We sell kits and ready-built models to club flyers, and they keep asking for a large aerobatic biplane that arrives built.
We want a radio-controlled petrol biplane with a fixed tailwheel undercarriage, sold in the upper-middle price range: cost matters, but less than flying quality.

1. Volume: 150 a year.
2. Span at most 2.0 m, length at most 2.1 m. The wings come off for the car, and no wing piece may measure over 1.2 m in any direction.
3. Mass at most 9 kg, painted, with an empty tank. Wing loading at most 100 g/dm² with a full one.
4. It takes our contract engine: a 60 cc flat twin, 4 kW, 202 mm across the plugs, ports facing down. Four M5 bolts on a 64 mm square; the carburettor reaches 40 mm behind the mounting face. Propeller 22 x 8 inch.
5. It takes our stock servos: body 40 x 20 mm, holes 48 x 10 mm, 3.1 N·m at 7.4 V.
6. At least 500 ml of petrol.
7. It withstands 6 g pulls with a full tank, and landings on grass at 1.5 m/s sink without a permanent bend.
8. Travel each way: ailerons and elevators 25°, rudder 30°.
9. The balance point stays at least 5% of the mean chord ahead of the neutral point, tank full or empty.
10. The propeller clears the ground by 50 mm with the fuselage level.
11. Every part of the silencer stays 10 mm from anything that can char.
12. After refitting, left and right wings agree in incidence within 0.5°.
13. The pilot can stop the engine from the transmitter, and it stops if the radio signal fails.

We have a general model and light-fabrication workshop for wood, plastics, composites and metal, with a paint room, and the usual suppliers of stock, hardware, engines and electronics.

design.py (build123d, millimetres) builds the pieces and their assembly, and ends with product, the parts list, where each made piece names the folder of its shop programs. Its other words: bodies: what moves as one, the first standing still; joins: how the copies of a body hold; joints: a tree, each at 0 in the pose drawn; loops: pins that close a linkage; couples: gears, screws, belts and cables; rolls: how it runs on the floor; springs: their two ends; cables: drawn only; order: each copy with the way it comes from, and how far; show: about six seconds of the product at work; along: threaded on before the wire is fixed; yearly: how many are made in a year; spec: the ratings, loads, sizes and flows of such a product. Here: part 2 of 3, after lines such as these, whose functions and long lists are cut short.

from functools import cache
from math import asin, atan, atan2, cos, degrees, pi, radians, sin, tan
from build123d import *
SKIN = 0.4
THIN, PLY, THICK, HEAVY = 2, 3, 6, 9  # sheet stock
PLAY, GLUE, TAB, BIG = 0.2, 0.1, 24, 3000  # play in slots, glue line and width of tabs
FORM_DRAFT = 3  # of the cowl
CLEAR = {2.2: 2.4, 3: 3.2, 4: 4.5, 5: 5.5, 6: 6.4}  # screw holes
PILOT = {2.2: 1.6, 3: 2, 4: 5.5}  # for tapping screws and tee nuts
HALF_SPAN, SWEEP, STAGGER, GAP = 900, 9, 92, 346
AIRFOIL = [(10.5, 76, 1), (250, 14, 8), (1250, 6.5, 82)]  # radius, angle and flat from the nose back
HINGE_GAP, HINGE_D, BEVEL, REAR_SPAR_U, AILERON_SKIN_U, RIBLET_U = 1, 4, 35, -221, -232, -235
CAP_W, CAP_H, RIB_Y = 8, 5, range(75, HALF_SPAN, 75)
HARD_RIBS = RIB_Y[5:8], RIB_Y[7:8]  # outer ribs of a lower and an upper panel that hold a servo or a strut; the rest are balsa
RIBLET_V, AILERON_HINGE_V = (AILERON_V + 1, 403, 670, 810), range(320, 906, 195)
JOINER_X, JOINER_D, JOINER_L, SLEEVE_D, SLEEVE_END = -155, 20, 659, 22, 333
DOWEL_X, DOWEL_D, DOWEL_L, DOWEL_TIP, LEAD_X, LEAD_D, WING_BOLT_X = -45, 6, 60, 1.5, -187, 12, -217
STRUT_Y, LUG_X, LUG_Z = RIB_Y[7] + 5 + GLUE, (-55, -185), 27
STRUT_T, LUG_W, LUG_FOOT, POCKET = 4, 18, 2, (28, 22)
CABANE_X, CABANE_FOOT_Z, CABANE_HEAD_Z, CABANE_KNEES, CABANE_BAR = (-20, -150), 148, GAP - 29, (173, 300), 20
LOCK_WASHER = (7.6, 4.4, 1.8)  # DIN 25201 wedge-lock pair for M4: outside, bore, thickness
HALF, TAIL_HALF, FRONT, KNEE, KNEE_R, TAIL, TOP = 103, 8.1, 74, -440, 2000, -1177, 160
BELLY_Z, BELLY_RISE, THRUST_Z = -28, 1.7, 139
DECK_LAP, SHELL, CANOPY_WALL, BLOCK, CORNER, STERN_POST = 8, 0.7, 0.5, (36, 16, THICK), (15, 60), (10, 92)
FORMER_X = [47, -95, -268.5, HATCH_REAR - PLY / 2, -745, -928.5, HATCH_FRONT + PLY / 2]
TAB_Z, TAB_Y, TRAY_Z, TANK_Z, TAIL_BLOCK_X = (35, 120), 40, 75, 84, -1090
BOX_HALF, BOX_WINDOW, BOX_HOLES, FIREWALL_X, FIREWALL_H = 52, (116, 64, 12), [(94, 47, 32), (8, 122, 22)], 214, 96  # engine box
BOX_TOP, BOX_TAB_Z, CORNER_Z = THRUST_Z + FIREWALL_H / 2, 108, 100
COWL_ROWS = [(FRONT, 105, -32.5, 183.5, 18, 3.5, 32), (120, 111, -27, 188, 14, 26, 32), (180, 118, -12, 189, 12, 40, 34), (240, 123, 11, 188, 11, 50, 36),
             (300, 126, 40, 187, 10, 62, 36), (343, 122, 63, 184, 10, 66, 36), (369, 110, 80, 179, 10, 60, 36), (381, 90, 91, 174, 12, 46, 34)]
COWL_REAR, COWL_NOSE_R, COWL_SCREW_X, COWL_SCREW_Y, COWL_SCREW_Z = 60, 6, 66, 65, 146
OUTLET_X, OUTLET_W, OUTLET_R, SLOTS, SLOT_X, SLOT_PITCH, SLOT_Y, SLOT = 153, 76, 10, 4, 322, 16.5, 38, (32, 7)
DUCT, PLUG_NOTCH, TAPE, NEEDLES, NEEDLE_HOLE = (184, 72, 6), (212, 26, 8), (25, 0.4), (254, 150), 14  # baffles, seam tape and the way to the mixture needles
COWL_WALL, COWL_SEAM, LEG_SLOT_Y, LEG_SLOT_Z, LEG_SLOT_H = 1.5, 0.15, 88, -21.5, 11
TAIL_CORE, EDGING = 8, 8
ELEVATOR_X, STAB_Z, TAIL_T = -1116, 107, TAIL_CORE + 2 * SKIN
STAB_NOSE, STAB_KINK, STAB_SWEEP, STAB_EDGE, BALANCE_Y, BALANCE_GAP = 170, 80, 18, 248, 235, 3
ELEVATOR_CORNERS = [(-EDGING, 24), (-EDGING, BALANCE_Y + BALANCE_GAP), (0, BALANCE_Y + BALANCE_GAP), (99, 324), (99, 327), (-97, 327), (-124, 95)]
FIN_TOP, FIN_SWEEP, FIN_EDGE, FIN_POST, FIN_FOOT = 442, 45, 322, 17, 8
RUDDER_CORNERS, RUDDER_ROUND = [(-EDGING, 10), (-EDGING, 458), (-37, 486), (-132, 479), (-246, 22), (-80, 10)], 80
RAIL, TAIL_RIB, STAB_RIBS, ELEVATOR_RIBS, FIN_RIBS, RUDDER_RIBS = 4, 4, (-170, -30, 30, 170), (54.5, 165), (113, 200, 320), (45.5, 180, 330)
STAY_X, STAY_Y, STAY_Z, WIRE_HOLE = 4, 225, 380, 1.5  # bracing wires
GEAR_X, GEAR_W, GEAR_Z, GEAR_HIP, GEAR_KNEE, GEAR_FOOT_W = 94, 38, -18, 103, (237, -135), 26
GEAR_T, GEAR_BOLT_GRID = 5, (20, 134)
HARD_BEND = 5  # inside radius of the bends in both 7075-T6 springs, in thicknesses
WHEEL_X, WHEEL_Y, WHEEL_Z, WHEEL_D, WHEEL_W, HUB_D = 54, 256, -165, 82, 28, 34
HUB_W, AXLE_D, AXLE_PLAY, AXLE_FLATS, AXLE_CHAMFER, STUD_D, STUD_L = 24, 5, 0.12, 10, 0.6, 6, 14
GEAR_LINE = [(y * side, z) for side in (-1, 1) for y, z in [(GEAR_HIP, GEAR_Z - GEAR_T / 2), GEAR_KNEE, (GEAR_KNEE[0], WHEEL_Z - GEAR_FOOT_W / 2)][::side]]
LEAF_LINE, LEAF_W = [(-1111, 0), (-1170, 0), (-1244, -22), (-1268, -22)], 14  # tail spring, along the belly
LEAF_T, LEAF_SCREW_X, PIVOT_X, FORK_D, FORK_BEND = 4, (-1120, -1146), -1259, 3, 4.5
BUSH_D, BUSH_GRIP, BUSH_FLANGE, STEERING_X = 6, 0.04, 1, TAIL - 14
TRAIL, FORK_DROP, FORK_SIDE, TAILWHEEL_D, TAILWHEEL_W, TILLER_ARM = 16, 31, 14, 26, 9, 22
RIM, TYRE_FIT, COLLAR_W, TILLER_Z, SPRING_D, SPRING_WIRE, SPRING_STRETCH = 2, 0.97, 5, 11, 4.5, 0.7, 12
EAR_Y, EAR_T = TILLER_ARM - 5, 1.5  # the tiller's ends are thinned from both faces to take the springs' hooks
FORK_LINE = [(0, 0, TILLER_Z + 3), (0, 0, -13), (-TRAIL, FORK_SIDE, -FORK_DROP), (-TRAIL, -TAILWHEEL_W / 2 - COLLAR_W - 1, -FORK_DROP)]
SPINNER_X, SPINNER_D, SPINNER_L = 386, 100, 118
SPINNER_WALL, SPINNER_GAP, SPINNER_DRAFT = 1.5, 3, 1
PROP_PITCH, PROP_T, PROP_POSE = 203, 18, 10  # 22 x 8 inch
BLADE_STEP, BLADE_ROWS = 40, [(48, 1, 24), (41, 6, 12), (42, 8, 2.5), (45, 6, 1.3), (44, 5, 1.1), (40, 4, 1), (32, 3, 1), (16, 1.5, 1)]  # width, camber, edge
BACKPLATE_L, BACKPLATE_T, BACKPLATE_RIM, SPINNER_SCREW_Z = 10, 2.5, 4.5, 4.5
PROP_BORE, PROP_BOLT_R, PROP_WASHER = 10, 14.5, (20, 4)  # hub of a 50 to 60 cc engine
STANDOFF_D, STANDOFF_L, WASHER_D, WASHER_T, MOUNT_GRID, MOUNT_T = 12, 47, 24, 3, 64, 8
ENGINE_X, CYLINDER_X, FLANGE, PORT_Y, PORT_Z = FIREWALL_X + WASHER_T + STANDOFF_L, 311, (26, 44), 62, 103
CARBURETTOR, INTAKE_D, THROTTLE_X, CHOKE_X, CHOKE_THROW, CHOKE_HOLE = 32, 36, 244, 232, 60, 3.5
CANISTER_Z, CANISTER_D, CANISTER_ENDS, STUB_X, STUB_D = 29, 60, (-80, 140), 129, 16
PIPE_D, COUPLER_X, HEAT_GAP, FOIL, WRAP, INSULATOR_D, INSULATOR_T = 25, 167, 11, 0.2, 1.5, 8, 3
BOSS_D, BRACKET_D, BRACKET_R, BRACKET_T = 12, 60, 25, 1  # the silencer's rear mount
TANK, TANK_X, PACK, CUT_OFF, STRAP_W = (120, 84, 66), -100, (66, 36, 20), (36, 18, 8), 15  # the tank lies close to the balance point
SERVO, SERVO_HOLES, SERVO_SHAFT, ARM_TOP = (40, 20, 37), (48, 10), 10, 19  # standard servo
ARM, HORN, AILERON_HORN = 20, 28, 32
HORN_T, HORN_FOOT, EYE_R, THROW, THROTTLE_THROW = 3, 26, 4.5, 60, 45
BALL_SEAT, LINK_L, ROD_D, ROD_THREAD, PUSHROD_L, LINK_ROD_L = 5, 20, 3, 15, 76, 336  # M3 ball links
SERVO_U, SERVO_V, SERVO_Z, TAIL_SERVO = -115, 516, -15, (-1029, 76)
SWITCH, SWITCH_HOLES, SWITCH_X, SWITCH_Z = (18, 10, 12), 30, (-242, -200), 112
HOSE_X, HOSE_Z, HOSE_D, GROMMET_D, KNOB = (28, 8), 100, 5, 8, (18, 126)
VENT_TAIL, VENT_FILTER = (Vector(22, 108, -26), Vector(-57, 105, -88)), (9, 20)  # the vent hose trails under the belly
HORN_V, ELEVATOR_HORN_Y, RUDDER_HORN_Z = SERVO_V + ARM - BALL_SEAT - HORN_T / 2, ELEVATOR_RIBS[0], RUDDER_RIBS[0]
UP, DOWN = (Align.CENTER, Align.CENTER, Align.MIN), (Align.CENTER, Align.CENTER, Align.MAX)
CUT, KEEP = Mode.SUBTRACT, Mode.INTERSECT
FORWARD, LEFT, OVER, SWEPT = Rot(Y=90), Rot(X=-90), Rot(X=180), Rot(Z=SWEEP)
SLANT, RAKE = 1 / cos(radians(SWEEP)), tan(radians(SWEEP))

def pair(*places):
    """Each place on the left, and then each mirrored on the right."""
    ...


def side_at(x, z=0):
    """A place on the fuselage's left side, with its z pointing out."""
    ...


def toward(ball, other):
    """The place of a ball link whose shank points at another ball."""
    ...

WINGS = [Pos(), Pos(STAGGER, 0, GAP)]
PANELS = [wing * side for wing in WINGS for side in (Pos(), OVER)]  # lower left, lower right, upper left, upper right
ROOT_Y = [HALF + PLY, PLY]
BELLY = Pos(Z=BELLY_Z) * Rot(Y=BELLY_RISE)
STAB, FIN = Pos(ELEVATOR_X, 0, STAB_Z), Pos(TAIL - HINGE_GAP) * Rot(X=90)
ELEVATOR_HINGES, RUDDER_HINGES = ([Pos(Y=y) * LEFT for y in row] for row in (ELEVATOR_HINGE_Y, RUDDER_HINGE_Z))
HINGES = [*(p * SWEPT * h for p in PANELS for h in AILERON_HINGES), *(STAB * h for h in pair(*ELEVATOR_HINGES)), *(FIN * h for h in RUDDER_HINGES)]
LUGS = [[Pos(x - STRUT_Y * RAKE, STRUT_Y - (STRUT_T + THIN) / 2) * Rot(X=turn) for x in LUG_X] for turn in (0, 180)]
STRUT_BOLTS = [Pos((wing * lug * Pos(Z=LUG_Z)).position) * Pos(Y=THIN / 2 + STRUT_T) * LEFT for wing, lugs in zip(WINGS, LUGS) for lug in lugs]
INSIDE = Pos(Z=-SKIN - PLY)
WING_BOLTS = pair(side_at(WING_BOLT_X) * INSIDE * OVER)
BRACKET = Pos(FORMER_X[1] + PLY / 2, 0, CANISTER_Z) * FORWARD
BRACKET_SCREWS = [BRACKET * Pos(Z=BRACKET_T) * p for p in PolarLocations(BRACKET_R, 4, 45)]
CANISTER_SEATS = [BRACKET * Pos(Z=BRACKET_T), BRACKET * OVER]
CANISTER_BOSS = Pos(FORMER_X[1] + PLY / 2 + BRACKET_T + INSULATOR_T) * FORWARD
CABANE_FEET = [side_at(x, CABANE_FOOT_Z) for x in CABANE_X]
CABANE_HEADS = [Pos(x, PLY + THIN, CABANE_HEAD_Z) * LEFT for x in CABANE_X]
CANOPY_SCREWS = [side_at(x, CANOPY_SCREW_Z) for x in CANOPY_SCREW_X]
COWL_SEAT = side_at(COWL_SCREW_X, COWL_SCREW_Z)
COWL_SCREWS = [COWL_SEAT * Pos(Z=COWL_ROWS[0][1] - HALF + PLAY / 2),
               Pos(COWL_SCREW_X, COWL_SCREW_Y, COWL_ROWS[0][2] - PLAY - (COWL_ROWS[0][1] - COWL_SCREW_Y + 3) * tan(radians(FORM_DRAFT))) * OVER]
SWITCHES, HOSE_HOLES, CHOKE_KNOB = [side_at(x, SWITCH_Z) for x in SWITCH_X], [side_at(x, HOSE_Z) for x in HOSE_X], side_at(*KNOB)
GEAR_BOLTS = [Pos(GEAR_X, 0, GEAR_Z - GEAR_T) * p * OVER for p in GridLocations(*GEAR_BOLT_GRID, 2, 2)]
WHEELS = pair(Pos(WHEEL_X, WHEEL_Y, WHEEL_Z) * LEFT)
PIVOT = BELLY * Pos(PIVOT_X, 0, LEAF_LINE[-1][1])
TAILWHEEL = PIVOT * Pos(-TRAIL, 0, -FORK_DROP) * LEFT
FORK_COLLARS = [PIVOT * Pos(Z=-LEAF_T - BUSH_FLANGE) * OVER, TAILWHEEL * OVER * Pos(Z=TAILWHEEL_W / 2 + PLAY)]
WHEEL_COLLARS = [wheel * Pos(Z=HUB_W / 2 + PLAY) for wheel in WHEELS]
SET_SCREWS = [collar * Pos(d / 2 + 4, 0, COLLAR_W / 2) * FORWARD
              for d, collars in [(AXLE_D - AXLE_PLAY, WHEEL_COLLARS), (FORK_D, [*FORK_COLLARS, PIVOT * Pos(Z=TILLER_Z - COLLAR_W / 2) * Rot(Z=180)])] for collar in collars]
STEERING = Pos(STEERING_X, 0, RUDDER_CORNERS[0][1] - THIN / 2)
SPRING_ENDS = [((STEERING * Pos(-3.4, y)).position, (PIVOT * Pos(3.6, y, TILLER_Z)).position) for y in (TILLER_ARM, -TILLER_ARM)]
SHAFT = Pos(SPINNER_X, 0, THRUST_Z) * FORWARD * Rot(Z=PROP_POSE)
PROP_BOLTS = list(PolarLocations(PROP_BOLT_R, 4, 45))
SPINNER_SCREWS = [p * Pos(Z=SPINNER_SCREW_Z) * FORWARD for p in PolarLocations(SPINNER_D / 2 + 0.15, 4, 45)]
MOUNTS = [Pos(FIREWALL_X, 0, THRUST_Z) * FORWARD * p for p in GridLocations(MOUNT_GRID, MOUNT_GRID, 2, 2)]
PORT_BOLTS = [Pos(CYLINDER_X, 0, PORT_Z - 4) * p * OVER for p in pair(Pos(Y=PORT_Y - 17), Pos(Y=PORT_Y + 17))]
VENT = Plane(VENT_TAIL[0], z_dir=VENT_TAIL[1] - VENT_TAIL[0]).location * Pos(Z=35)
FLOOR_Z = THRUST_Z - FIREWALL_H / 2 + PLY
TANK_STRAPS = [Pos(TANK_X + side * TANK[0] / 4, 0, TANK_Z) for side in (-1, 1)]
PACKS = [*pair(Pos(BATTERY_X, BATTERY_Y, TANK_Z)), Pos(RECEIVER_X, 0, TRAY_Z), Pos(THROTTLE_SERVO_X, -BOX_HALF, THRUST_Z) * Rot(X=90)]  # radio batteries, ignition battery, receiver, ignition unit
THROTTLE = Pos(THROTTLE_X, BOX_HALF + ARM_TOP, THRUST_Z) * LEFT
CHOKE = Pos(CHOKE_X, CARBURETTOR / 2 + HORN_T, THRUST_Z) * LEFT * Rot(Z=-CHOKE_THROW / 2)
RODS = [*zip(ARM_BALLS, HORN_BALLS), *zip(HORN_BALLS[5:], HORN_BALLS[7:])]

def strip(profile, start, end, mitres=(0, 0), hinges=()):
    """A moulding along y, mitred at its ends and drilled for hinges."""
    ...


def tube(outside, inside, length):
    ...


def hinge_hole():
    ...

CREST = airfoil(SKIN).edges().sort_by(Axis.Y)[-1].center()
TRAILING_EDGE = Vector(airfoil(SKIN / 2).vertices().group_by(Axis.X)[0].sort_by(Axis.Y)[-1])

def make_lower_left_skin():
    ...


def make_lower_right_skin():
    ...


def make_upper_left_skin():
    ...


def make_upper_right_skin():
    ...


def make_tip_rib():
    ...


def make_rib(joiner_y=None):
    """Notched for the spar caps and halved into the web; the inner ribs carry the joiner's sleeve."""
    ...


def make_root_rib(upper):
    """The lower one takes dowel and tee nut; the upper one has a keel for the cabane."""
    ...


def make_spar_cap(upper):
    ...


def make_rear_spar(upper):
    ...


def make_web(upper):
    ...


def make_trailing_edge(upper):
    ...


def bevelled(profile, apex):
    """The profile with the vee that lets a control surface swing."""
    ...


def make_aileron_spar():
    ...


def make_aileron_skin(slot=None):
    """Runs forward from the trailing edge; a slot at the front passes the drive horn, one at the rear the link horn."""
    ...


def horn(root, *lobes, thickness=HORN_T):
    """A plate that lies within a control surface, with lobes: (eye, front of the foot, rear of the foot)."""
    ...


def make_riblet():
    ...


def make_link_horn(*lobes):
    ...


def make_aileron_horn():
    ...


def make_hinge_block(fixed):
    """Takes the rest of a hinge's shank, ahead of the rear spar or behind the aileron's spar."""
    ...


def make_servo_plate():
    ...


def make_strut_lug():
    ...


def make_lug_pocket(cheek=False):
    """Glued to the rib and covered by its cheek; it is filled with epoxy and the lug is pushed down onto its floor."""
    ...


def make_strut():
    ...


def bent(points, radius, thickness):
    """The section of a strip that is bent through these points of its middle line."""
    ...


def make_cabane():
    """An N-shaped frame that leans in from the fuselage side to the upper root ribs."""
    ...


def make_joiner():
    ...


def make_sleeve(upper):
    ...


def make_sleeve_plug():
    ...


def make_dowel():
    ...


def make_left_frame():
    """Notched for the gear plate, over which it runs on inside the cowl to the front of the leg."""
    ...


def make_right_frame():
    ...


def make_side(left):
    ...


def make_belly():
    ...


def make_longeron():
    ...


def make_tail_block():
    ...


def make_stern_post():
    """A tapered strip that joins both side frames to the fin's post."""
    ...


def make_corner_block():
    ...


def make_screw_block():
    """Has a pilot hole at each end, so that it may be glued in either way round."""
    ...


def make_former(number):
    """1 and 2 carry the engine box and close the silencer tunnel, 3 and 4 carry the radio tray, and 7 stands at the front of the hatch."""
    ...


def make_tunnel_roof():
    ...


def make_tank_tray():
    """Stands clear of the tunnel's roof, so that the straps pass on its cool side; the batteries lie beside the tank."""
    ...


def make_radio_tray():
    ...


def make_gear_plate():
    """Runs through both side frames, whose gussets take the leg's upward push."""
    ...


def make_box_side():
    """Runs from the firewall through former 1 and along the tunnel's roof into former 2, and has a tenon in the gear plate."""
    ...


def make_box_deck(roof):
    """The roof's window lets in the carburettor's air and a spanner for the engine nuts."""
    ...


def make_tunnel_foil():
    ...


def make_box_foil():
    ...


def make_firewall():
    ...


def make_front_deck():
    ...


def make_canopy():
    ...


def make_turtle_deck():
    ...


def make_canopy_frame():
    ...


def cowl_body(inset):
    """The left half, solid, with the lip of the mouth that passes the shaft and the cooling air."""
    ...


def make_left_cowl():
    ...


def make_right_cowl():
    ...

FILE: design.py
def cowl_room(plane):
    """The left half of the cowl's inside on that plane."""
    return plane.to_local_coords(Pos(Y=-COWL_SEAM / 2) * section(cowl_body(COWL_WALL), plane))

def make_baffle():
    """Shuts the cowl over and beside the cylinders, so that the air must pass between their fins."""
    plane = Plane.YZ.offset(CYLINDER_X + THIN / 2)
    room, floor = cowl_room(plane), THRUST_Z - DUCT[1] / 2
    with BuildPart() as part:
        with BuildSketch(plane):
            add(room)
            with Locations((0, floor)):
                Rectangle(BIG, room.bounding_box().max.Y - 4 * TAPE[1] - floor, align=(Align.CENTER, Align.MIN), mode=KEEP)
                RectangleRounded(DUCT[0], 2 * DUCT[1], DUCT[2], mode=CUT)
            with Locations((0, THRUST_Z)):
                RectangleRounded(*PLUG_NOTCH, mode=CUT)
            mirror(about=Plane.YZ)
        extrude(amount=-THIN)
    return part.part


def make_baffle_floor():
    """Runs under the cylinders from the mouth to the baffle, clear of the exhaust ports."""
    plane = Plane.XY.offset(THRUST_Z - DUCT[1] / 2 - THIN)
    room = cowl_room(plane)
    with BuildPart() as part:
        with BuildSketch(plane):
            add(room)
            split(bisect_by=Plane.YZ.offset(CYLINDER_X - THIN / 2))
            with Locations((CYLINDER_X, PORT_Y)):
                RectangleRounded(FLANGE[0] + 2 * HEAT_GAP, FLANGE[1] + 2 * HEAT_GAP, HEAT_GAP, mode=CUT)
            mirror(about=Plane.XZ)
        extrude(amount=THIN)
    return part.part


def make_seam_tape(crown):
    """Laid in epoxy inside the seam, along the crown or the chin."""
    (width, thickness), inward, rear = TAPE, -1 if crown else 1, FRONT + 2 if crown else OUTLET_X + 2
    seam = Pos(Y=-COWL_SEAM / 2) * cowl_body(COWL_WALL).faces().sort_by(Axis.Y)[0]
    band = (seam - Pos(Z=inward * thickness) * seam) & Pos(rear, -1) * Solid.make_box(COWL_ROWS[-2][0] - rear, 2, BIG, Plane.XY.offset(-TOP))
    with BuildPart() as part:
        extrude(band, width / 2, dir=Vector(0, 1, 0).rotate(Axis.X, inward * (FORM_DRAFT + crown)))
        mirror(about=Plane.XZ)
    return part.part


def make_cowl_washer():
    return tube(2 * (COWL_SCREW_X - COWL_REAR), CLEAR[3], CANOPY_WALL)  # canopy offcut that fills the gap under a side screw


# ---- Tail

STAB_TIP = Vector(STAB_NOSE, STAB_KINK) + Vector(0, STAB_EDGE).rotate(Axis.Z, STAB_SWEEP)
STAB_CORNERS = [(x, y * side) for side in (1, -1) for x, y in [(STAB_NOSE, STAB_KINK), (STAB_TIP.X, STAB_TIP.Y), (HINGE_GAP, BALANCE_Y)][::side]]
FIN_ROOT = Vector(HINGE_GAP, FIN_TOP) - Vector(0, FIN_EDGE).rotate(Axis.Z, FIN_SWEEP)
FIN_CORNERS = [(HINGE_GAP, FIN_FOOT), (FIN_POST, FIN_FOOT), (FIN_POST, STAB_Z + TAIL_T / 2), (FIN_ROOT.X, STAB_Z + TAIL_T / 2), (FIN_ROOT.X, FIN_ROOT.Y), (HINGE_GAP, FIN_TOP)]
SURFACES = {"stabiliser": (STAB_CORNERS, STAB_RIBS, pair(*ELEVATOR_HINGES), [(STAY_X, STAY_Y), (STAY_X, -STAY_Y)]),  # outline, ribs, hinges, wire holes
            "fin": (FIN_CORNERS, FIN_RIBS, RUDDER_HINGES, [(STAY_X, STAY_Z)]),
            "elevator": (ELEVATOR_CORNERS, ELEVATOR_RIBS, ELEVATOR_HINGES, []),
            "rudder": (RUDDER_CORNERS, RUDDER_RIBS, RUDDER_HINGES, [])}


def tail_outline(surface):
    with BuildSketch() as sketch:
        Polygon(SURFACES[surface][0], align=None)
        if surface == "rudder":
            fillet(sketch.vertices().sort_by(Axis.X)[0], RUDDER_ROUND)
    return sketch.sketch


def horn_slot(y):
    with BuildSketch() as sketch, Locations((0, y)):
        Rectangle(2 * (EDGING + HORN_FOOT + GLUE), HORN_T + PLAY)
    return sketch.sketch


def make_tail_frame(surface, horn_y=None):
    _, ribs, hinges, wires = SURFACES[surface]
    with BuildSketch() as windows:
        add(tail_outline(surface))
        offset(amount=-RAIL)
        with Locations([(0, y) for y in ribs]):
            Rectangle(BIG, TAIL_RIB, mode=CUT)
        with Locations(*(hinge.position for hinge in hinges), *wires):
            Rectangle(32, 12, mode=CUT)  # pads for hinges and wires
        if horn_y:
            with Locations((0, horn_y)):
                Rectangle(2 * (EDGING + HORN_FOOT + 2 * RAIL), 14, mode=CUT)  # a solid block on both faces of the horn
    with BuildPart() as part:
        with BuildSketch():
            add(tail_outline(surface))
            add(windows.faces().filter_by(lambda window: window.area > 500), mode=CUT)
            for wire in wires:
                with Locations(wire):
                    Circle(WIRE_HOLE / 2, mode=CUT)
            if horn_y:
                add(horn_slot(horn_y), mode=CUT)
        extrude(amount=TAIL_CORE / 2, both=True)
        add([hinge * hinge_hole() for hinge in hinges], mode=CUT)
    return part.part


def make_tail_skin(surface, horn_y=None):
    with BuildPart() as part:
        with BuildSketch():
            add(tail_outline(surface))
            for wire in SURFACES[surface][3]:
                with Locations(wire):
                    Circle(WIRE_HOLE / 2, mode=CUT)
            if horn_y:
                add(horn_slot(horn_y), mode=CUT)
        extrude(amount=SKIN / 2, both=True)
    return part.part


def nosing(start, end, mitres):
    return strip(Circle(TAIL_T / 2) & Pos(TAIL_T) * Rectangle(2 * TAIL_T, 2 * TAIL_T), start, end, mitres)


def make_centre_nosing():
    return nosing(-STAB_KINK, STAB_KINK, (STAB_SWEEP / 2, -STAB_SWEEP / 2))


def make_stabiliser_nosing():
    return nosing(0, STAB_EDGE, (STAB_SWEEP / 2, -22))


def make_fin_nosing():
    return nosing(0, FIN_EDGE, (0, FIN_SWEEP - 90))


def make_elevator_spar():
    return strip(bevelled(Rectangle(2 * EDGING, TAIL_T), 0), ELEVATOR_CORNERS[0][1], ELEVATOR_CORNERS[1][1], (30, 0), ELEVATOR_HINGES)


def make_rudder_spar():
    return strip(bevelled(Rectangle(2 * EDGING, TAIL_T), 0), RUDDER_CORNERS[0][1], RUDDER_CORNERS[1][1] - EDGING, (0, 45), RUDDER_HINGES)


def tail_horn(*sides):
    front, rear, half = -EDGING, -EDGING - HORN_FOOT, TAIL_CORE / 2
    root = Polygon((rear, -half), (front, -half), (front, half), (rear, half), align=None)
    return horn(root, *(((0, HORN * side), (front - 6, half * side), (rear, half * side)) for side in sides))


def make_elevator_horn():
    return tail_horn(-1)


def make_rudder_horn():
    return tail_horn(-1, 1)

# ---- Undercarriage

def make_undercarriage():
    hip, knee = (Vector(0, *point) for point in GEAR_LINE[3:5])
    top, foot = GEAR_W / 2, GEAR_FOOT_W / 2
    rows = [(GEAR_X, top, -BIG), (GEAR_X, top, 2.5 * GEAR_T), (WHEEL_X, foot, (knee - hip).length - 3 * GEAR_T), (WHEEL_X, foot, BIG)]
    with BuildPart() as part:
        with BuildSketch(Plane.YZ):
            add(bent(GEAR_LINE, HARD_BEND * GEAR_T, GEAR_T))
        extrude(amount=GEAR_X + GEAR_W)
        with BuildSketch(Plane(hip, (1, 0, 0), Vector(1, 0, 0).cross(knee - hip))):
            Polygon([(x + half * side, along) for side in (1, -1) for x, half, along in rows[::side]], align=None)
        extrude(amount=BIG, both=True, mode=KEEP)
        split(bisect_by=Plane(LEFT))
        fillet(part.edges().filter_by(Axis.Y).group_by(Axis.Z)[0], foot - 3)
        mirror(about=Plane.XZ)
        with Locations(GEAR_BOLTS):
            Hole(CLEAR[4] / 2)
        with Locations(WHEELS):
            Hole(CLEAR[6] / 2)
    return part.part


def make_axle():
    """About the wheel's middle: an M6 stud through the leg, a hexagon and the spindle."""
    leg = GEAR_KNEE[0] + GEAR_T / 2 - WHEEL_Y
    with BuildPart() as part:
        with BuildSketch(Plane.XY.offset(leg)):
            RegularPolygon(AXLE_FLATS / 2, 6, major_radius=False)
        extrude(amount=-leg - HUB_W / 2 - PLAY)
        with Locations((0, 0, leg)):
            Cylinder(STUD_D / 2, STUD_L, align=DOWN)
            Cylinder((AXLE_D - AXLE_PLAY) / 2, HUB_W / 2 + 8 - leg, align=UP)
        chamfer([part.edges().sort_by(Axis.Z)[end] for end in (0, -1)], AXLE_CHAMFER)
    return part.part


def hub(diameter, width, bore):
    with BuildPart() as part:
        Cylinder(diameter / 2, width)
        Cylinder(diameter / 2, width * 2 / 3, mode=CUT)
        Cylinder(diameter / 2 - RIM, width)
        Hole(bore / 2)
    return part.part


def make_wheel_hub():
    return hub(HUB_D, HUB_W, AXLE_D)


def make_tailwheel_hub():
    return hub(TAILWHEEL_D / 2, TAILWHEEL_W, FORK_D + 0.1)


def make_tail_leg():
    with BuildPart() as part:
        with BuildSketch(Plane.XZ):
            add(bent([(x, z - LEAF_T / 2) for x, z in LEAF_LINE], HARD_BEND * LEAF_T, LEAF_T))
        extrude(amount=LEAF_W / 2, both=True)
        for x, d in [*((x, CLEAR[3]) for x in LEAF_SCREW_X), (PIVOT_X, BUSH_D)]:
            with Locations((x, 0)):
                Hole(d / 2)
    return part.part


def make_fork_bush():
    with BuildPart() as part:
        with Locations((0, 0, -LEAF_T)):
            Cylinder(BUSH_D / 2 + BUSH_FLANGE, BUSH_FLANGE, align=DOWN)
            Cylinder((BUSH_D + BUSH_GRIP) / 2, TILLER_Z + LEAF_T - GEAR_T / 2 - PLAY, align=UP)
        chamfer(part.edges().sort_by(Axis.Z)[-1], 0.3)
        Hole(FORK_D / 2 + 0.05)
    return part.part


def make_fork():
    with BuildPart() as part:
        with BuildLine():
            FilletPolyline(FORK_LINE, radius=FORK_BEND)
        with BuildSketch(Plane(FORK_LINE[0])):
            Circle(FORK_D / 2)
        sweep()
    return part.part


def tiller_blank():
    with BuildPart() as part:
        with BuildSketch():
            SlotCenterToCenter(2 * TILLER_ARM, 6, rotation=90)
            Circle(5.5)
            Circle(FORK_D / 2 + 0.05, mode=CUT)
            with GridLocations(0, 2 * TILLER_ARM, 1, 2):
                Circle(WIRE_HOLE / 2, mode=CUT)
        extrude(amount=GEAR_T / 2, both=True)
    return part.part


def make_tiller():
    with BuildPart() as part:
        add(tiller_blank())
        with GridLocations(0, 2 * TILLER_ARM, 1, 2), Locations([(0, 0, side * GEAR_T / 2) for side in (1, -1)]):
            Box(TILLER_ARM, 2 * (TILLER_ARM - EAR_Y), GEAR_T - EAR_T, mode=CUT)
        Cylinder(1.5, 6, rotation=(0, -90, 0), align=UP, mode=CUT)  # M3 set screw
    return part.part


def make_steering_horn():
    with BuildPart() as part:
        with BuildSketch():
            SlotCenterToCenter(2 * TILLER_ARM, 6, rotation=90)
            Polygon((0, -12), (0, 12), (-12, 4), (-40, 4), (-40, -4), (-12, -4), align=None)
            with GridLocations(0, 2 * TILLER_ARM, 1, 2):
                Circle(WIRE_HOLE / 2, mode=CUT)
        extrude(amount=THIN / 2, both=True)
    return part.part


def make_steering_spring():
    return tube(SPRING_D, SPRING_D - 2 * SPRING_WIRE, (SPRING_ENDS[0][1] - SPRING_ENDS[0][0]).length)


# ---- Power and linkages

def blades():
    """Both blades from tip to tip: flat behind, cambered in front, twisted to the pitch and fattening into the hub."""
    with BuildPart() as part:
        for k in range(1 - len(BLADE_ROWS), len(BLADE_ROWS)):
            (width, camber, edge), shaped = BLADE_ROWS[abs(k)], max(-1, min(k / 2.5, 1))
            slope = tan(shaped * atan2(PROP_PITCH, 2 * pi * abs(k) * BLADE_STEP))
            heights = [(-1, edge), (-1, 0), (1, 0), (1, edge), (0.6, edge + camber * (1.3 + shaped / 2)), (-0.6, edge + camber * (1.3 - shaped / 2))]
            points = [(y * width / 2, y * width / 2 * slope + z - (edge + camber) / 2) for y, z in heights]
            with BuildSketch(Plane.YZ.offset(k * BLADE_STEP)):
                with BuildLine():
                    Polyline(points[:4])
                    Bezier(*points[3:], points[0])
                make_face()
        loft()
    return part.part


def make_propeller():
    with BuildPart() as part:
        add(blades())
        Box(BIG, BIG, PROP_T, mode=KEEP)
        add(hub_holes(), mode=CUT)
    return part.part


def hub_holes():
    with BuildPart() as part:
        Cylinder(PROP_BORE / 2, 100)
        with Locations(PROP_BOLTS):
            Cylinder(CLEAR[5] / 2, 100)
    return part.part


def make_prop_washer():
    with BuildPart() as part:
        Cylinder(*PROP_WASHER, align=UP)
        add(hub_holes(), mode=CUT)
    return part.part


def make_backplate():
    radius = SPINNER_D / 2 - SPINNER_WALL - 0.05
    with BuildPart() as part:
        Cylinder(radius, BACKPLATE_L, align=UP)
        Cylinder(radius - BACKPLATE_RIM, BACKPLATE_L - BACKPLATE_T, align=UP, mode=CUT)
        add(hub_holes(), mode=CUT)
        with Locations(SPINNER_SCREWS):
            Hole(1.5, 10)
    return part.part


def ogive(inset):
    radius, tip = SPINNER_D / 2 - inset, SPINNER_L - 2 * inset
    foot, shoulder = ((radius + (BACKPLATE_L - z) * tan(radians(SPINNER_DRAFT)), z) for z in (0, 0.55 * tip))
    with BuildPart() as part:
        with BuildSketch(Plane.XZ):
            with BuildLine():
                Polyline((SPINNER_WALL, tip), (0, tip), (0, 0), foot, (radius, BACKPLATE_L))
                Bezier((radius, BACKPLATE_L), shoulder, (0.3 * radius, 0.95 * tip), (SPINNER_WALL, tip))
            make_face()
        revolve(axis=Axis.Z)
    return part.part


def blade_windows():
    with BuildPart() as part:
        with BuildSketch(Plane.YZ) as window:
            Trapezoid(49, BACKPLATE_L + PROP_T + 2, 87, align=(Align.CENTER, Align.MIN))
            fillet(window.vertices().group_by(Axis.Y)[-1], 5)
        extrude(amount=SPINNER_D, both=True)
    return part.part


def make_spinner():
    with BuildPart() as part:
        add(ogive(0))
        add([ogive(SPINNER_WALL), blade_windows()], mode=CUT)
        with Locations(SPINNER_SCREWS):
            Hole(CLEAR[3] / 2, 10)
    return part.part


def make_standoff():
    return tube(STANDOFF_D, CLEAR[5], STANDOFF_L)


def make_engine_washer():
    return tube(WASHER_D, CLEAR[5], WASHER_T)  # spreads a bolt's pull over the firewall


def make_silencer_bracket():
    """Carries the canister's boss and closes the hole that keeps former 2 away from it."""
    with BuildPart() as part:
        Cylinder(BRACKET_D / 2, BRACKET_T, align=UP)
        Hole((INSULATOR_D + PLAY) / 2)
        with PolarLocations(BRACKET_R, 4, 45):
            Hole(CLEAR[3] / 2)
    return part.part


def make_coupler():
    return tube(PIPE_D + 5, PIPE_D, 40)


def make_pushrod():
    return tube(ROD_D, 0, PUSHROD_L)


def make_link_rod():
    return tube(ROD_D, 0, LINK_ROD_L)


# ---- Bought parts

def make_screw(d, length, head, height, domed=False):
    with BuildPart() as part:
        Cylinder(head / 2, height, align=UP)
        fillet(part.edges().sort_by(Axis.Z)[-1], height * (0.8 if domed else 0.1))
        Cylinder(d / 2, length, align=DOWN)
    return part.part


def make_set_screw():
    with BuildPart() as part:
        Cylinder(1.5, 4, align=DOWN)
    return part.part


def make_nut(d, flats, height):
    with BuildPart() as part:
        with BuildSketch():
            RegularPolygon(flats / 2, 6, major_radius=False)
        extrude(amount=height)
        Hole(d / 2)
    return part.part


def make_thumb_screw():
    with BuildPart() as part:
        add(make_screw(4, 10, 12, 9))
        with Locations((0, 0, 8)):
            Cylinder(10, 6, align=UP)  # without its knurl
    return part.part


def flanged(flange, thickness, barrel, length, bore):
    with BuildPart() as part:
        Cylinder(flange / 2, thickness, align=DOWN)
        Cylinder(barrel / 2, length, align=UP)
        Hole(bore / 2)
    return part.part


def make_tee_nut(length):
    return flanged(15, 1, PILOT[4], length, 4)  # without its prongs


def make_collar(bore):
    with BuildPart() as part:
        add(tube(bore + 6, bore + 0.05, COLLAR_W))
        with Locations((0, 0, COLLAR_W / 2)):
            Cylinder(1.5, 10, rotation=(0, 90, 0), align=UP, mode=CUT)
    return part.part


def make_tyre(diameter, width, wheel_hub):
    with BuildPart() as part:
        seat = (wheel_hub.bounding_box().max.X - RIM) * TYRE_FIT
        with BuildSketch(Plane.XZ):
            with Locations((seat, 0)):
                wall = Rectangle(diameter / 2 - seat, width, align=(Align.MIN, Align.CENTER))
            fillet(wall.vertices(), 0.48 * (diameter / 2 - seat))
        revolve(axis=Axis.Z)
        add(wheel_hub.scale(TYRE_FIT), mode=CUT)
    return part.part


def make_hinge(fixed):
    """One half of a 4 mm pin hinge, about its pin."""
    with BuildPart() as part:
        with BuildSketch():
            SlotCenterPoint((7, 0), (0, 0), HINGE_D - 0.1)
            split(bisect_by=Plane.XZ)
        revolve(axis=Axis.X)
        with Locations([(0, 0, z) for z in ([0] if fixed else [-1.7, 1.7])]):
            Box(5, 5, 1.8, mode=CUT)
        if fixed:
            Cylinder(0.75, HINGE_D - 0.4)
        else:
            Hole(0.8)
    return part.part


def make_servo():
    with BuildPart() as part:
        with Locations((0, 0, 10)):
            Box(*SERVO, align=DOWN)
        Box(SERVO[0] + 14, SERVO[1] - 2, 3, align=UP)
        fillet(part.edges().filter_by(Axis.Z).group_by(SortBy.LENGTH)[-1], 0.8)
        with Locations((SERVO_SHAFT, 0)):
            Cylinder(7, ARM_TOP - 6, align=UP)
        with GridLocations(*SERVO_HOLES, 2, 2):
            Hole(CLEAR[2.2] / 2)
    return part.part


def make_servo_arm():
    with BuildPart() as part:
        with BuildSketch():
            SlotCenterToCenter(2 * ARM, 7, rotation=90)
        extrude(amount=-HORN_T)
        Cylinder(5, 6, align=DOWN)
        with GridLocations(0, 2 * ARM, 1, 2):
            Hole(CLEAR[3] / 2)
    return part.part


def make_ball():
    with BuildPart() as part:
        Sphere(3)
        with Locations((0, 0, -BALL_SEAT)):
            Cylinder(2, BALL_SEAT + 3, align=UP)
        Hole(1.55)
    return part.part


def make_ball_link():
    with BuildPart() as part:
        Cylinder(4.5, 3)
        Box(7, 5, 3, align=(Align.MIN, Align.CENTER, Align.CENTER))
        add(Pos(6.5) * FORWARD * tube(6, ROD_D, LINK_L - 6.5))
        Sphere(3.02, mode=CUT)
    return part.part


def make_engine():
    """A flat twin about its crankshaft, with the carburettor between the standoffs."""
    with BuildPart() as part:
        with BuildSketch():
            Polygon((ENGINE_X, 0), (SPINNER_X - 12, 0), (SPINNER_X - 12, 17), (CYLINDER_X + 35, 30), (ENGINE_X, 30), align=None)
        revolve(axis=Axis.X)
        with BuildSketch(Plane.YZ.offset(ENGINE_X)):
            RectangleRounded(MOUNT_GRID + 14, MOUNT_GRID + 14, 7)
            with GridLocations(MOUNT_GRID, MOUNT_GRID, 2, 2):
                Circle(CLEAR[5] / 2, mode=CUT)
        extrude(amount=MOUNT_T)
        with Locations(Pos(CYLINDER_X) * LEFT):
            Cylinder(22, 178)
            Cylinder(9, 202)
            with Locations([(0, 0, y * side) for y in range(38, 90, 7) for side in (1, -1)]):
                Cylinder(32, 2)
        with Locations(pair(Pos(CYLINDER_X, PORT_Y, PORT_Z - THRUST_Z))):
            Box(*FLANGE, 20, align=UP)
            Hole(9, 12)
        with Locations([Pos(Z=-THRUST_Z) * bolt for bolt in PORT_BOLTS]):
            Hole(2, 15)
        with Locations(Pos(THROTTLE_X) * LEFT):
            Box(2 * (ENGINE_X - THROTTLE_X), CARBURETTOR, CARBURETTOR)
            Cylinder(4, THROTTLE.position.Y - HORN_T, align=UP)
        with Locations(Pos(NEEDLES[0], 0, NEEDLES[1] - THRUST_Z) * LEFT), GridLocations(7, 0, 2, 1):
            Cylinder(2, CARBURETTOR / 2 + 8, align=UP)
    return part.part


def make_engine_hub():
    with BuildPart() as part:
        Cylinder(PROP_WASHER[0], 12 + BACKPLATE_L - BACKPLATE_T, align=DOWN)
        Cylinder(PROP_BORE / 2 - 0.05, BACKPLATE_T + PROP_T + PROP_WASHER[1], align=UP)
        with Locations(PROP_BOLTS):
            Hole(2.5, 14)
    return part.part


def make_lever():
    with BuildPart() as part:
        with BuildSketch():
            SlotCenterPoint((0, ARM / 2), (0, 0), 8)
        extrude(amount=-HORN_T)
        with Locations((0, ARM)):
            Hole(CLEAR[3] / 2)
    return part.part


def header_pipes(*walls):
    """Both branches and their collector, between two depths under the steel's face."""
    with BuildPart() as part:
        for wall, mode in zip(walls, (Mode.ADD, CUT)):
            with Locations(Pos(COUPLER_X + 2, 0, CANISTER_Z) * FORWARD):
                Cylinder(PIPE_D / 2 - wall, 50 - wall, align=UP, mode=mode)
            for side in 1, -1:
                with BuildLine():
                    FilletPolyline((CYLINDER_X, PORT_Y * side, PORT_Z), (CYLINDER_X, PORT_Y * side, PORT_Z - 30), (COUPLER_X + 35, side, CANISTER_Z), radius=22)
                with BuildSketch(Plane((CYLINDER_X, PORT_Y * side, PORT_Z))):
                    Circle(10 - wall)
                sweep(mode=mode)
    return part.part


def make_header():
    with BuildPart() as part:
        with Locations(pair(Pos(CYLINDER_X, PORT_Y, PORT_Z))):
            Box(*FLANGE, 4, align=DOWN)
            Hole(9.5)
        add(header_pipes(0, 1))
        with Locations(PORT_BOLTS):
            Hole(CLEAR[4] / 2, 4)
    return part.part


def make_header_wrap():
    """Keeps the header's heat off the cowl's chin."""
    with BuildPart() as part:
        add(header_pipes(-WRAP, 0))
        split(bisect_by=Plane.YZ.offset(COUPLER_X + 21))
        split(bisect_by=Plane.XY.offset(PORT_Z - 10), keep=Keep.BOTTOM)
    return part.part


def make_canister():
    rear, front = CANISTER_ENDS
    with BuildPart() as part:
        add(CANISTER_BOSS * tube(BOSS_D, 4, rear - CANISTER_BOSS.position.X))
        for wall, mode in (0, Mode.ADD), (1, CUT):
            with Locations(Pos(rear + wall) * FORWARD):
                Cylinder(CANISTER_D / 2 - wall, front - rear - 2 * wall, align=UP, mode=mode)
                Cylinder(PIPE_D / 2 - wall, COUPLER_X - 2 - rear, align=UP, mode=mode)
            with Locations((STUB_X, 0)):
                Cylinder(STUB_D / 2 - wall, 55, align=DOWN, mode=mode)
    return part.part


def make_pack(size, radius=3):
    with BuildPart() as part:
        Box(*size, align=UP)
        fillet(part.edges(), radius)
    return part.part


def make_tank():
    with BuildPart() as part:
        add(make_pack(TANK, 12))
        with Locations(Pos(TANK[0] / 2, 0, TANK[2] / 2) * FORWARD):
            Cylinder(13, 14)
    return part.part


def make_grommet():
    with BuildPart() as part:
        Cylinder(GROMMET_D / 2 + 1, SKIN + PLY + 3)
        Cylinder(GROMMET_D, SKIN + PLY, mode=CUT)
        Cylinder((GROMMET_D + PLAY) / 2, SKIN + PLY)
        Hole(HOSE_D / 2)
    return part.part


def make_filler_plug():
    """Shuts the filler hose with its spigot and sticks in the grommet; finger nails get under its head."""
    with BuildPart() as part:
        Cylinder(4, 2, align=UP)
        with Locations((0, 0, 2)):
            Cylinder(7, 3, align=UP)
        Cylinder((HOSE_D + 0.1) / 2, 7, align=DOWN)
        Cylinder(1.75, 14, align=DOWN)
    return part.part


def make_strap(size, radius=3):
    with BuildPart() as part:
        with BuildSketch(Plane.YZ) as sketch:
            with Locations((0, size[2])):
                Rectangle(size[1], size[2] + PLY, align=(Align.CENTER, Align.MAX))
            inside = fillet(sketch.vertices().group_by(Axis.Y)[-1], radius)
            offset(amount=0.8)
            add(inside, mode=CUT)
        extrude(amount=STRAP_W / 2, both=True)
    return part.part


def make_switch():
    with BuildPart() as part:
        Box(*SWITCH, align=DOWN)
        Box(SWITCH_HOLES + 7, SWITCH[1] + 4, THIN, align=UP)
        with Locations((-4, 0)):
            Box(5, 5, 6, align=UP)
        with Locations((6, 0)):
            Box(3, 8, 14, mode=CUT)  # charge socket for a three-pin servo plug
        with GridLocations(SWITCH_HOLES, 0, 2, 1):
            Hole(CLEAR[2.2] / 2)
    return part.part


def copies(piece, places, at=Pos()):
    return [place * at * piece for place in places]


def layers(places):
    return [place * Pos(Z=side * (TAIL_CORE + SKIN) / 2) for place in places for side in (1, -1)]


if __name__ == "__main__":
    spars, elevators = [panel * SWEPT for panel in PANELS], [STAB, STAB * OVER]
    lugs, hinge_blocks = [wing * lug for wing, row in zip(WINGS, LUGS) for lug in row], [p * Pos(Y=v) for p in spars for v in AILERON_HINGE_V]
    rib_at = {y: Pos(-y * RAKE, y) for y in [*RIB_Y, HALF_SPAN - THIN / 2]}
    top, under = (Pos(TRAILING_EDGE.X, 0, side * TRAILING_EDGE.Y) * Rot(Y=-side * AIRFOIL[-1][1]) for side in (1, -1))
    tip_riblet = Pos(RIBLET_U - PLAY, (HALF_SPAN - THIN / 2) * SLANT - RIBLET_U * RAKE) * Rot(Z=-SWEEP) * Pos(-RIBLET_U)
    blocks = [place for seats in ([p * INSIDE for p in CANOPY_SCREWS], [BELLY * Pos(COWL_SCREW_X, COWL_SCREW_Y, SKIN) * OVER], [COWL_SEAT * INSIDE * Rot(Z=180)])
              for place in pair(*(seat * Rot(Z=-90) for seat in seats))]
    corners = [*(Pos(FORMER_X[0] + THIN + CORNER[1] * (side < 0), side * (BOX_HALF - PLY), GEAR_Z + THICK) * Rot(Z=-90 * side) for side in (1, -1)),
               *(Pos(FORMER_X[0] + PLY / 2, side * BOX_HALF, CORNER_Z + CORNER[1] * (side > 0)) * Rot(X=-90 * side) for side in (1, -1))]

    rods = [toward(a, b) * Pos((b.position - a.position).length / 2) * FORWARD for a, b in RODS]
    coupler, m3_nut, tee_nut = Pos(COUPLER_X, 0, CANISTER_Z) * FORWARD, make_nut(3, 5.5, 4), make_tee_nut(PLY)
    assembly = Compound(children=[
        Pos() * make_left_frame(),  # Left frame

        Pos() * make_right_frame(),  # Right frame
        Pos() * make_side(left=True),  # Left side
        Pos() * make_side(left=False),  # Right side
        BELLY * make_belly(),  # Belly
        *copies(make_longeron(), [BELLY * Pos(Z=SKIN + THICK / 2) * side for side in (Pos(), OVER)]),  # Longeron
        BELLY * Pos(Z=SKIN) * make_tail_block(),  # Tail block
        Rot(X=90) * make_stern_post(),  # Stern post
        Pos(FORMER_X[0]) * make_former(1),  # Former 1
        Pos(FORMER_X[1]) * make_former(2),  # Former 2
        Pos(FORMER_X[2]) * make_former(3),  # Former 3
        Pos(FORMER_X[3]) * make_former(4),  # Former 4
        Pos(FORMER_X[4]) * make_former(5),  # Former 5
        Pos(FORMER_X[5]) * make_former(6),  # Former 6
        Pos(FORMER_X[6]) * make_former(7),  # Hatch former
        Pos() * make_tunnel_roof(),  # Tunnel roof
        Pos() * make_tank_tray(),  # Tank tray
        Pos() * make_radio_tray(),  # Radio tray
        Pos() * make_gear_plate(),  # Gear plate
        *copies(make_box_side(), pair(Pos(Y=BOX_HALF - PLY / 2))),  # Box side
        *copies(make_corner_block(), corners),  # Corner block
        Pos(Z=FLOOR_Z - PLY / 2) * make_box_deck(roof=False),  # Box floor
        Pos(Z=BOX_TOP - PLY / 2) * make_box_deck(roof=True),  # Box roof
        Pos(Z=FLOOR_Z - PLY) * make_box_foil(),  # Box foil
        Pos(Z=TRAY_Z - PLY) * make_tunnel_foil(),  # Tunnel foil
        Pos(FIREWALL_X, 0, THRUST_Z) * make_firewall(),  # Firewall
        Pos() * make_front_deck(),  # Front deck
        Pos() * make_turtle_deck(),  # Turtle deck
        Pos() * make_canopy(),  # Canopy
        Pos() * make_canopy_frame(),  # Canopy frame
        *copies(make_screw_block(), blocks),  # Screw block
        *copies(make_screw(2.9, 9.5, 5.5, 2.4, True), pair(*CANOPY_SCREWS)),  # Canopy screw
        Pos() * make_left_cowl(),  # Left cowl
        Pos() * make_right_cowl(),  # Right cowl
        Pos() * make_baffle(),  # Baffle
        Pos() * make_baffle_floor(),  # Baffle floor
        Pos() * make_seam_tape(crown=True),  # Crown tape
        Pos() * make_seam_tape(crown=False),  # Chin tape
        *copies(make_screw(2.9, 13, 5.5, 2.4, True), pair(*COWL_SCREWS)),  # Cowl screw
        *copies(make_cowl_washer(), pair(COWL_SEAT)),  # Cowl washer
        *copies(tube(9, CLEAR[3], 3.5), pair(BELLY * Pos(COWL_SCREW_X, COWL_SCREW_Y) * OVER)),  # Cowl pad

        WINGS[0] * make_lower_left_skin(),  # Lower left skin
        WINGS[0] * make_lower_right_skin(),  # Lower right skin
        WINGS[1] * make_upper_left_skin(),  # Upper left skin
        WINGS[1] * make_upper_right_skin(),  # Upper right skin
        *copies(make_root_rib(upper=False), [Pos(Y=ROOT_Y[0]), Pos(Y=-HALF)]),  # Lower root rib
        *copies(make_root_rib(upper=True), [WINGS[1] * Pos(Y=ROOT_Y[1]), WINGS[1]]),  # Upper root rib
        *copies(make_rib(RIB_Y[0]), PANELS[2:], rib_at[RIB_Y[0]]),  # Rib A
        *copies(make_rib(RIB_Y[1]), PANELS, rib_at[RIB_Y[1]]),  # Rib B
        *copies(make_rib(RIB_Y[2]), PANELS, rib_at[RIB_Y[2]]),  # Rib C
        *copies(make_rib(RIB_Y[3]), PANELS, rib_at[RIB_Y[3]]),  # Rib D
        *copies(make_rib(), [PANELS[k] * rib_at[y] for k in (2, 3, 0, 1) for y in RIB_Y[4:] if y not in HARD_RIBS[k // 2]]),  # Rib
        *copies(make_rib(), [panel * rib_at[y] for k, panel in enumerate(PANELS) for y in HARD_RIBS[k // 2]]),  # Hard rib
        *copies(make_tip_rib(), PANELS, rib_at[HALF_SPAN - THIN / 2]),  # Tip rib
        *copies(make_spar_cap(upper=False), [p * Pos(Z=side * (CREST.Y - CAP_H / 2)) for p in spars[:2] for side in (1, -1)]),  # Lower spar cap
        *copies(make_spar_cap(upper=True), [p * Pos(Z=side * (CREST.Y - CAP_H / 2)) for p in spars[2:] for side in (1, -1)]),  # Upper spar cap
        *copies(make_web(upper=False), spars[:2]),  # Lower web
        *copies(make_web(upper=True), spars[2:]),  # Upper web
        *copies(make_rear_spar(upper=False), spars[:2]),  # Lower rear spar
        *copies(make_rear_spar(upper=True), spars[2:]),  # Upper rear spar
        *copies(make_trailing_edge(upper=False), spars[:2]),  # Lower trailing edge
        *copies(make_trailing_edge(upper=True), spars[2:]),  # Upper trailing edge
        *copies(make_sleeve(upper=False), PANELS[:2], Pos(JOINER_X, HALF) * LEFT),  # Lower sleeve
        *copies(make_sleeve(upper=True), PANELS[2:], Pos(JOINER_X) * LEFT),  # Upper sleeve
        *copies(make_sleeve_plug(), PANELS, Pos(JOINER_X, SLEEVE_END - PLY) * LEFT),  # Sleeve plug
        *copies(make_joiner(), WINGS, Pos(JOINER_X, -JOINER_L / 2) * LEFT),  # Joiner
        *copies(make_dowel(), pair(side_at(DOWEL_X)), Pos(Z=-10)),  # Dowel
        *copies(make_servo_plate(), [Pos(), Pos(Z=2 * SERVO_Z + PLY) * OVER]),  # Servo plate
        *copies(make_hinge_block(fixed=True), hinge_blocks),  # Wing hinge block
        *copies(tee_nut, WING_BOLTS, Pos(Z=-SKIN - 2 * PLY)),  # Root nut
        *copies(make_thumb_screw(), WING_BOLTS),  # Wing bolt
        *copies(make_lug_pocket(), pair(*lugs)),  # Lug pocket
        *copies(make_lug_pocket(cheek=True), pair(*(Pos(Y=THIN + GLUE) * lug for lug in lugs))),  # Lug cheek
        *copies(make_strut_lug(), pair(*lugs)),  # Strut lug
        *copies(make_strut(), pair(Pos(Y=STRUT_Y))),  # Strut
        *copies(make_screw(3, 12, 5.5, 3), pair(*STRUT_BOLTS)),  # Strut bolt
        *copies(m3_nut, pair(*STRUT_BOLTS), Pos(Z=-STRUT_T - THIN) * OVER),  # Strut nut
        *copies(make_cabane(), [Pos(sum(CABANE_X) / 2) * Rot(Z=turn) for turn in (0, 180)]),  # Cabane
        *copies(tube(*LOCK_WASHER), pair(*CABANE_FEET), Pos(Z=THIN)),  # Cabane lock washer
        *copies(make_screw(4, 12, 7.6, 2.2, True), pair(*CABANE_FEET), Pos(Z=THIN + LOCK_WASHER[2])),  # Cabane screw
        *copies(tee_nut, pair(*CABANE_FEET), INSIDE),  # Cabane nut
        *copies(make_screw(4, 16, 7, 4), CABANE_HEADS),  # Keel bolt
        *copies(make_nut(4, 7, 5), CABANE_HEADS, Pos(Z=-2 * (PLY + THIN)) * OVER),  # Keel nut

        *copies(make_aileron_spar(), spars),  # Aileron spar
        *copies(make_riblet(), [p * at for p in spars for at in [*(Pos(Y=v) for v in RIBLET_V), tip_riblet]]),  # Riblet
        *copies(make_hinge_block(fixed=False), hinge_blocks),  # Aileron hinge block
        *copies(make_aileron_horn(), pair(SWEPT * Pos(Y=HORN_V))),  # Aileron horn
        *copies(make_link_horn(), pair(WINGS[1] * SWEPT * Pos(Y=HORN_V))),  # Link horn
        *copies(make_aileron_skin("rear"), [p * face for p, face in zip(spars, (top, under, top, under))]),  # Aileron top skin
        *copies(make_aileron_skin("front"), [spars[0] * under, spars[1] * top]),  # Aileron bottom skin
        *copies(make_aileron_skin(), [spars[2] * under, spars[3] * top]),  # Aileron inner skin
        *copies(make_hinge(fixed=True), HINGES),  # Hinge fork
        *copies(make_hinge(fixed=False), HINGES, Rot(Z=180)),  # Hinge eye

        STAB * make_tail_frame("stabiliser"),  # Stabiliser frame
        *copies(make_tail_skin("stabiliser"), layers([STAB])),  # Stabiliser skin
        STAB * Pos(STAB_NOSE) * make_centre_nosing(),  # Centre nosing
        *copies(make_stabiliser_nosing(), elevators, Pos(STAB_NOSE, STAB_KINK) * Rot(Z=STAB_SWEEP)),  # Stabiliser nosing
        FIN * make_tail_frame("fin"),  # Fin frame
        *copies(make_tail_skin("fin"), layers([FIN])),  # Fin skin
        FIN * Pos(FIN_ROOT) * Rot(Z=FIN_SWEEP) * make_fin_nosing(),  # Fin nosing
        *copies(make_tail_frame("elevator", ELEVATOR_HORN_Y), elevators),  # Elevator frame
        *copies(make_tail_skin("elevator"), layers(elevators)[::3]),  # Elevator top skin
        *copies(make_tail_skin("elevator", ELEVATOR_HORN_Y), layers(elevators)[1:3]),  # Elevator bottom skin
        *copies(make_elevator_spar(), elevators),  # Elevator spar
        *copies(make_elevator_horn(), pair(STAB * Pos(Y=ELEVATOR_HORN_Y))),  # Elevator horn
        FIN * make_tail_frame("rudder", RUDDER_HORN_Z),  # Rudder frame
        *copies(make_tail_skin("rudder", RUDDER_HORN_Z), layers([FIN])),  # Rudder skin
        FIN * make_rudder_spar(),  # Rudder spar
        FIN * Pos(Y=RUDDER_HORN_Z) * make_rudder_horn(),  # Rudder horn

        Pos() * make_undercarriage(),  # Undercarriage
        *copies(make_screw(4, 12, 7.6, 2.2, True), GEAR_BOLTS),  # Leg bolt
        *copies(make_tee_nut(THICK), GEAR_BOLTS, Pos(Z=-GEAR_T - THICK)),  # Leg nut
        *copies(make_axle(), WHEELS),  # Axle
        *copies(make_nut(6, 10, 7), WHEELS, Pos(Z=GEAR_KNEE[0] - GEAR_T / 2 - WHEEL_Y) * OVER),  # Axle nut
        *copies(make_wheel_hub(), WHEELS),  # Wheel hub
        *copies(make_tyre(WHEEL_D, WHEEL_W, make_wheel_hub()), WHEELS),  # Tyre
        *copies(make_collar(AXLE_D), WHEEL_COLLARS),  # Wheel collar
        BELLY * make_tail_leg(),  # Tail leg
        *copies(make_screw(2.9, 13, 5.5, 2.4, True), [BELLY * Pos(x, 0, -LEAF_T) * OVER for x in LEAF_SCREW_X]),  # Tail screw
        PIVOT * make_fork_bush(),  # Fork bush
        PIVOT * make_fork(),  # Fork
        PIVOT * Pos(Z=TILLER_Z) * make_tiller(),  # Tiller
        *copies(make_collar(FORK_D), FORK_COLLARS),  # Fork collar
        *copies(make_set_screw(), SET_SCREWS),  # Set screw
        TAILWHEEL * Pos(Z=TAILWHEEL_W / 2 + PLAY) * tube(FORK_D + 5, FORK_D, 0.5),  # Wheel retainer
        TAILWHEEL * make_tailwheel_hub(),  # Tailwheel hub
        TAILWHEEL * make_tyre(TAILWHEEL_D, TAILWHEEL_W, make_tailwheel_hub()),  # Tail tyre
        STEERING * make_steering_horn(),  # Steering horn
        *copies(make_steering_spring(), [Plane(a, z_dir=b - a).location for a, b in SPRING_ENDS]),  # Steering spring

        Pos(Z=THRUST_Z) * make_engine(),  # Engine
        SHAFT * Pos(Z=BACKPLATE_L - BACKPLATE_T) * make_engine_hub(),  # Engine hub
        THROTTLE * make_lever(),  # Throttle lever
        CHOKE * make_lever(),  # Choke lever
        CHOKE_KNOB * OVER * flanged(12, 2, GROMMET_D - GLUE, 24, 3.1),  # Choke guide
        CHOKE_KNOB * Pos(Z=2) * make_screw(3, 26, 14, 10),  # Choke knob
        *copies(make_engine_washer(), [mount * Pos(Z=z) for z in (0, -HEAVY - WASHER_T) for mount in MOUNTS]),  # Engine washer
        *copies(make_standoff(), MOUNTS, Pos(Z=WASHER_T)),  # Standoff
        *copies(make_nut(5, 8, 6.2), MOUNTS, Pos(Z=-HEAVY - WASHER_T) * OVER),  # Engine nut
        *copies(make_screw(5, 80, 8.5, 5), MOUNTS, Pos(Z=WASHER_T + STANDOFF_L + MOUNT_T)),  # Engine bolt
        SHAFT * make_backplate(),  # Backplate
        SHAFT * Pos(Z=BACKPLATE_L + PROP_T / 2) * make_propeller(),  # Propeller
        SHAFT * Pos(Z=BACKPLATE_L + PROP_T) * make_prop_washer(),  # Prop washer
        *copies(make_screw(5, 35, 8.5, 5), [SHAFT * p for p in PROP_BOLTS], Pos(Z=BACKPLATE_L + PROP_T + PROP_WASHER[1])),  # Prop bolt
        SHAFT * make_spinner(),  # Spinner
        *copies(make_screw(3, 6, 5.7, 1.65, True), [SHAFT * p for p in SPINNER_SCREWS]),  # Spinner screw
        Pos() * make_header(),  # Header

        Pos() * make_header_wrap(),  # Header wrap
        *copies(tube(9, 4.3, 0.5), PORT_BOLTS),  # Header washer
        *copies(make_screw(4, 12, 7, 4), PORT_BOLTS, Pos(Z=0.5)),  # Header bolt
        coupler * Pos(Z=-20) * make_coupler(),  # Coupler
        *copies(tube(PIPE_D + 6.6, PIPE_D + 5, 10), [coupler * Pos(Z=z) for z in (-16, 6)]),  # Spring clip
        Pos(Z=CANISTER_Z) * make_canister(),  # Canister
        BRACKET * make_silencer_bracket(),  # Silencer bracket
        *copies(make_screw(3, 12, 5.5, 3), BRACKET_SCREWS),  # Bracket screw
        *copies(m3_nut, BRACKET_SCREWS, Pos(Z=-BRACKET_T - PLY) * OVER),  # Bracket nut

        *copies(flanged(2 * INSULATOR_D, INSULATOR_T, INSULATOR_D, (BRACKET_T - PLAY) / 2, 4.3), CANISTER_SEATS, OVER),  # Insulator
        CANISTER_SEATS[1] * Pos(Z=INSULATOR_T) * tube(9, 4.3, 0.8),  # Retaining washer
        CANISTER_SEATS[1] * Pos(Z=INSULATOR_T + 0.8) * make_screw(4, 16, 7, 4),  # Canister bolt
        Pos(TANK_X, 0, TANK_Z) * make_tank(),  # Tank
        *copies(make_strap(TANK, 12), TANK_STRAPS),  # Tank strap
        *copies(make_grommet(), HOSE_HOLES, Pos(Z=-(SKIN + PLY) / 2)),  # Grommet
        HOSE_HOLES[1] * Pos(Z=1.5) * make_filler_plug(),  # Filler plug
        VENT * tube(VENT_FILTER[0], HOSE_D, VENT_FILTER[1]),  # Vent filter

        *copies(make_pack(PACK), [PACKS[0] * Pos(Z=z) for z in (0, PACK[2])]),  # Radio battery
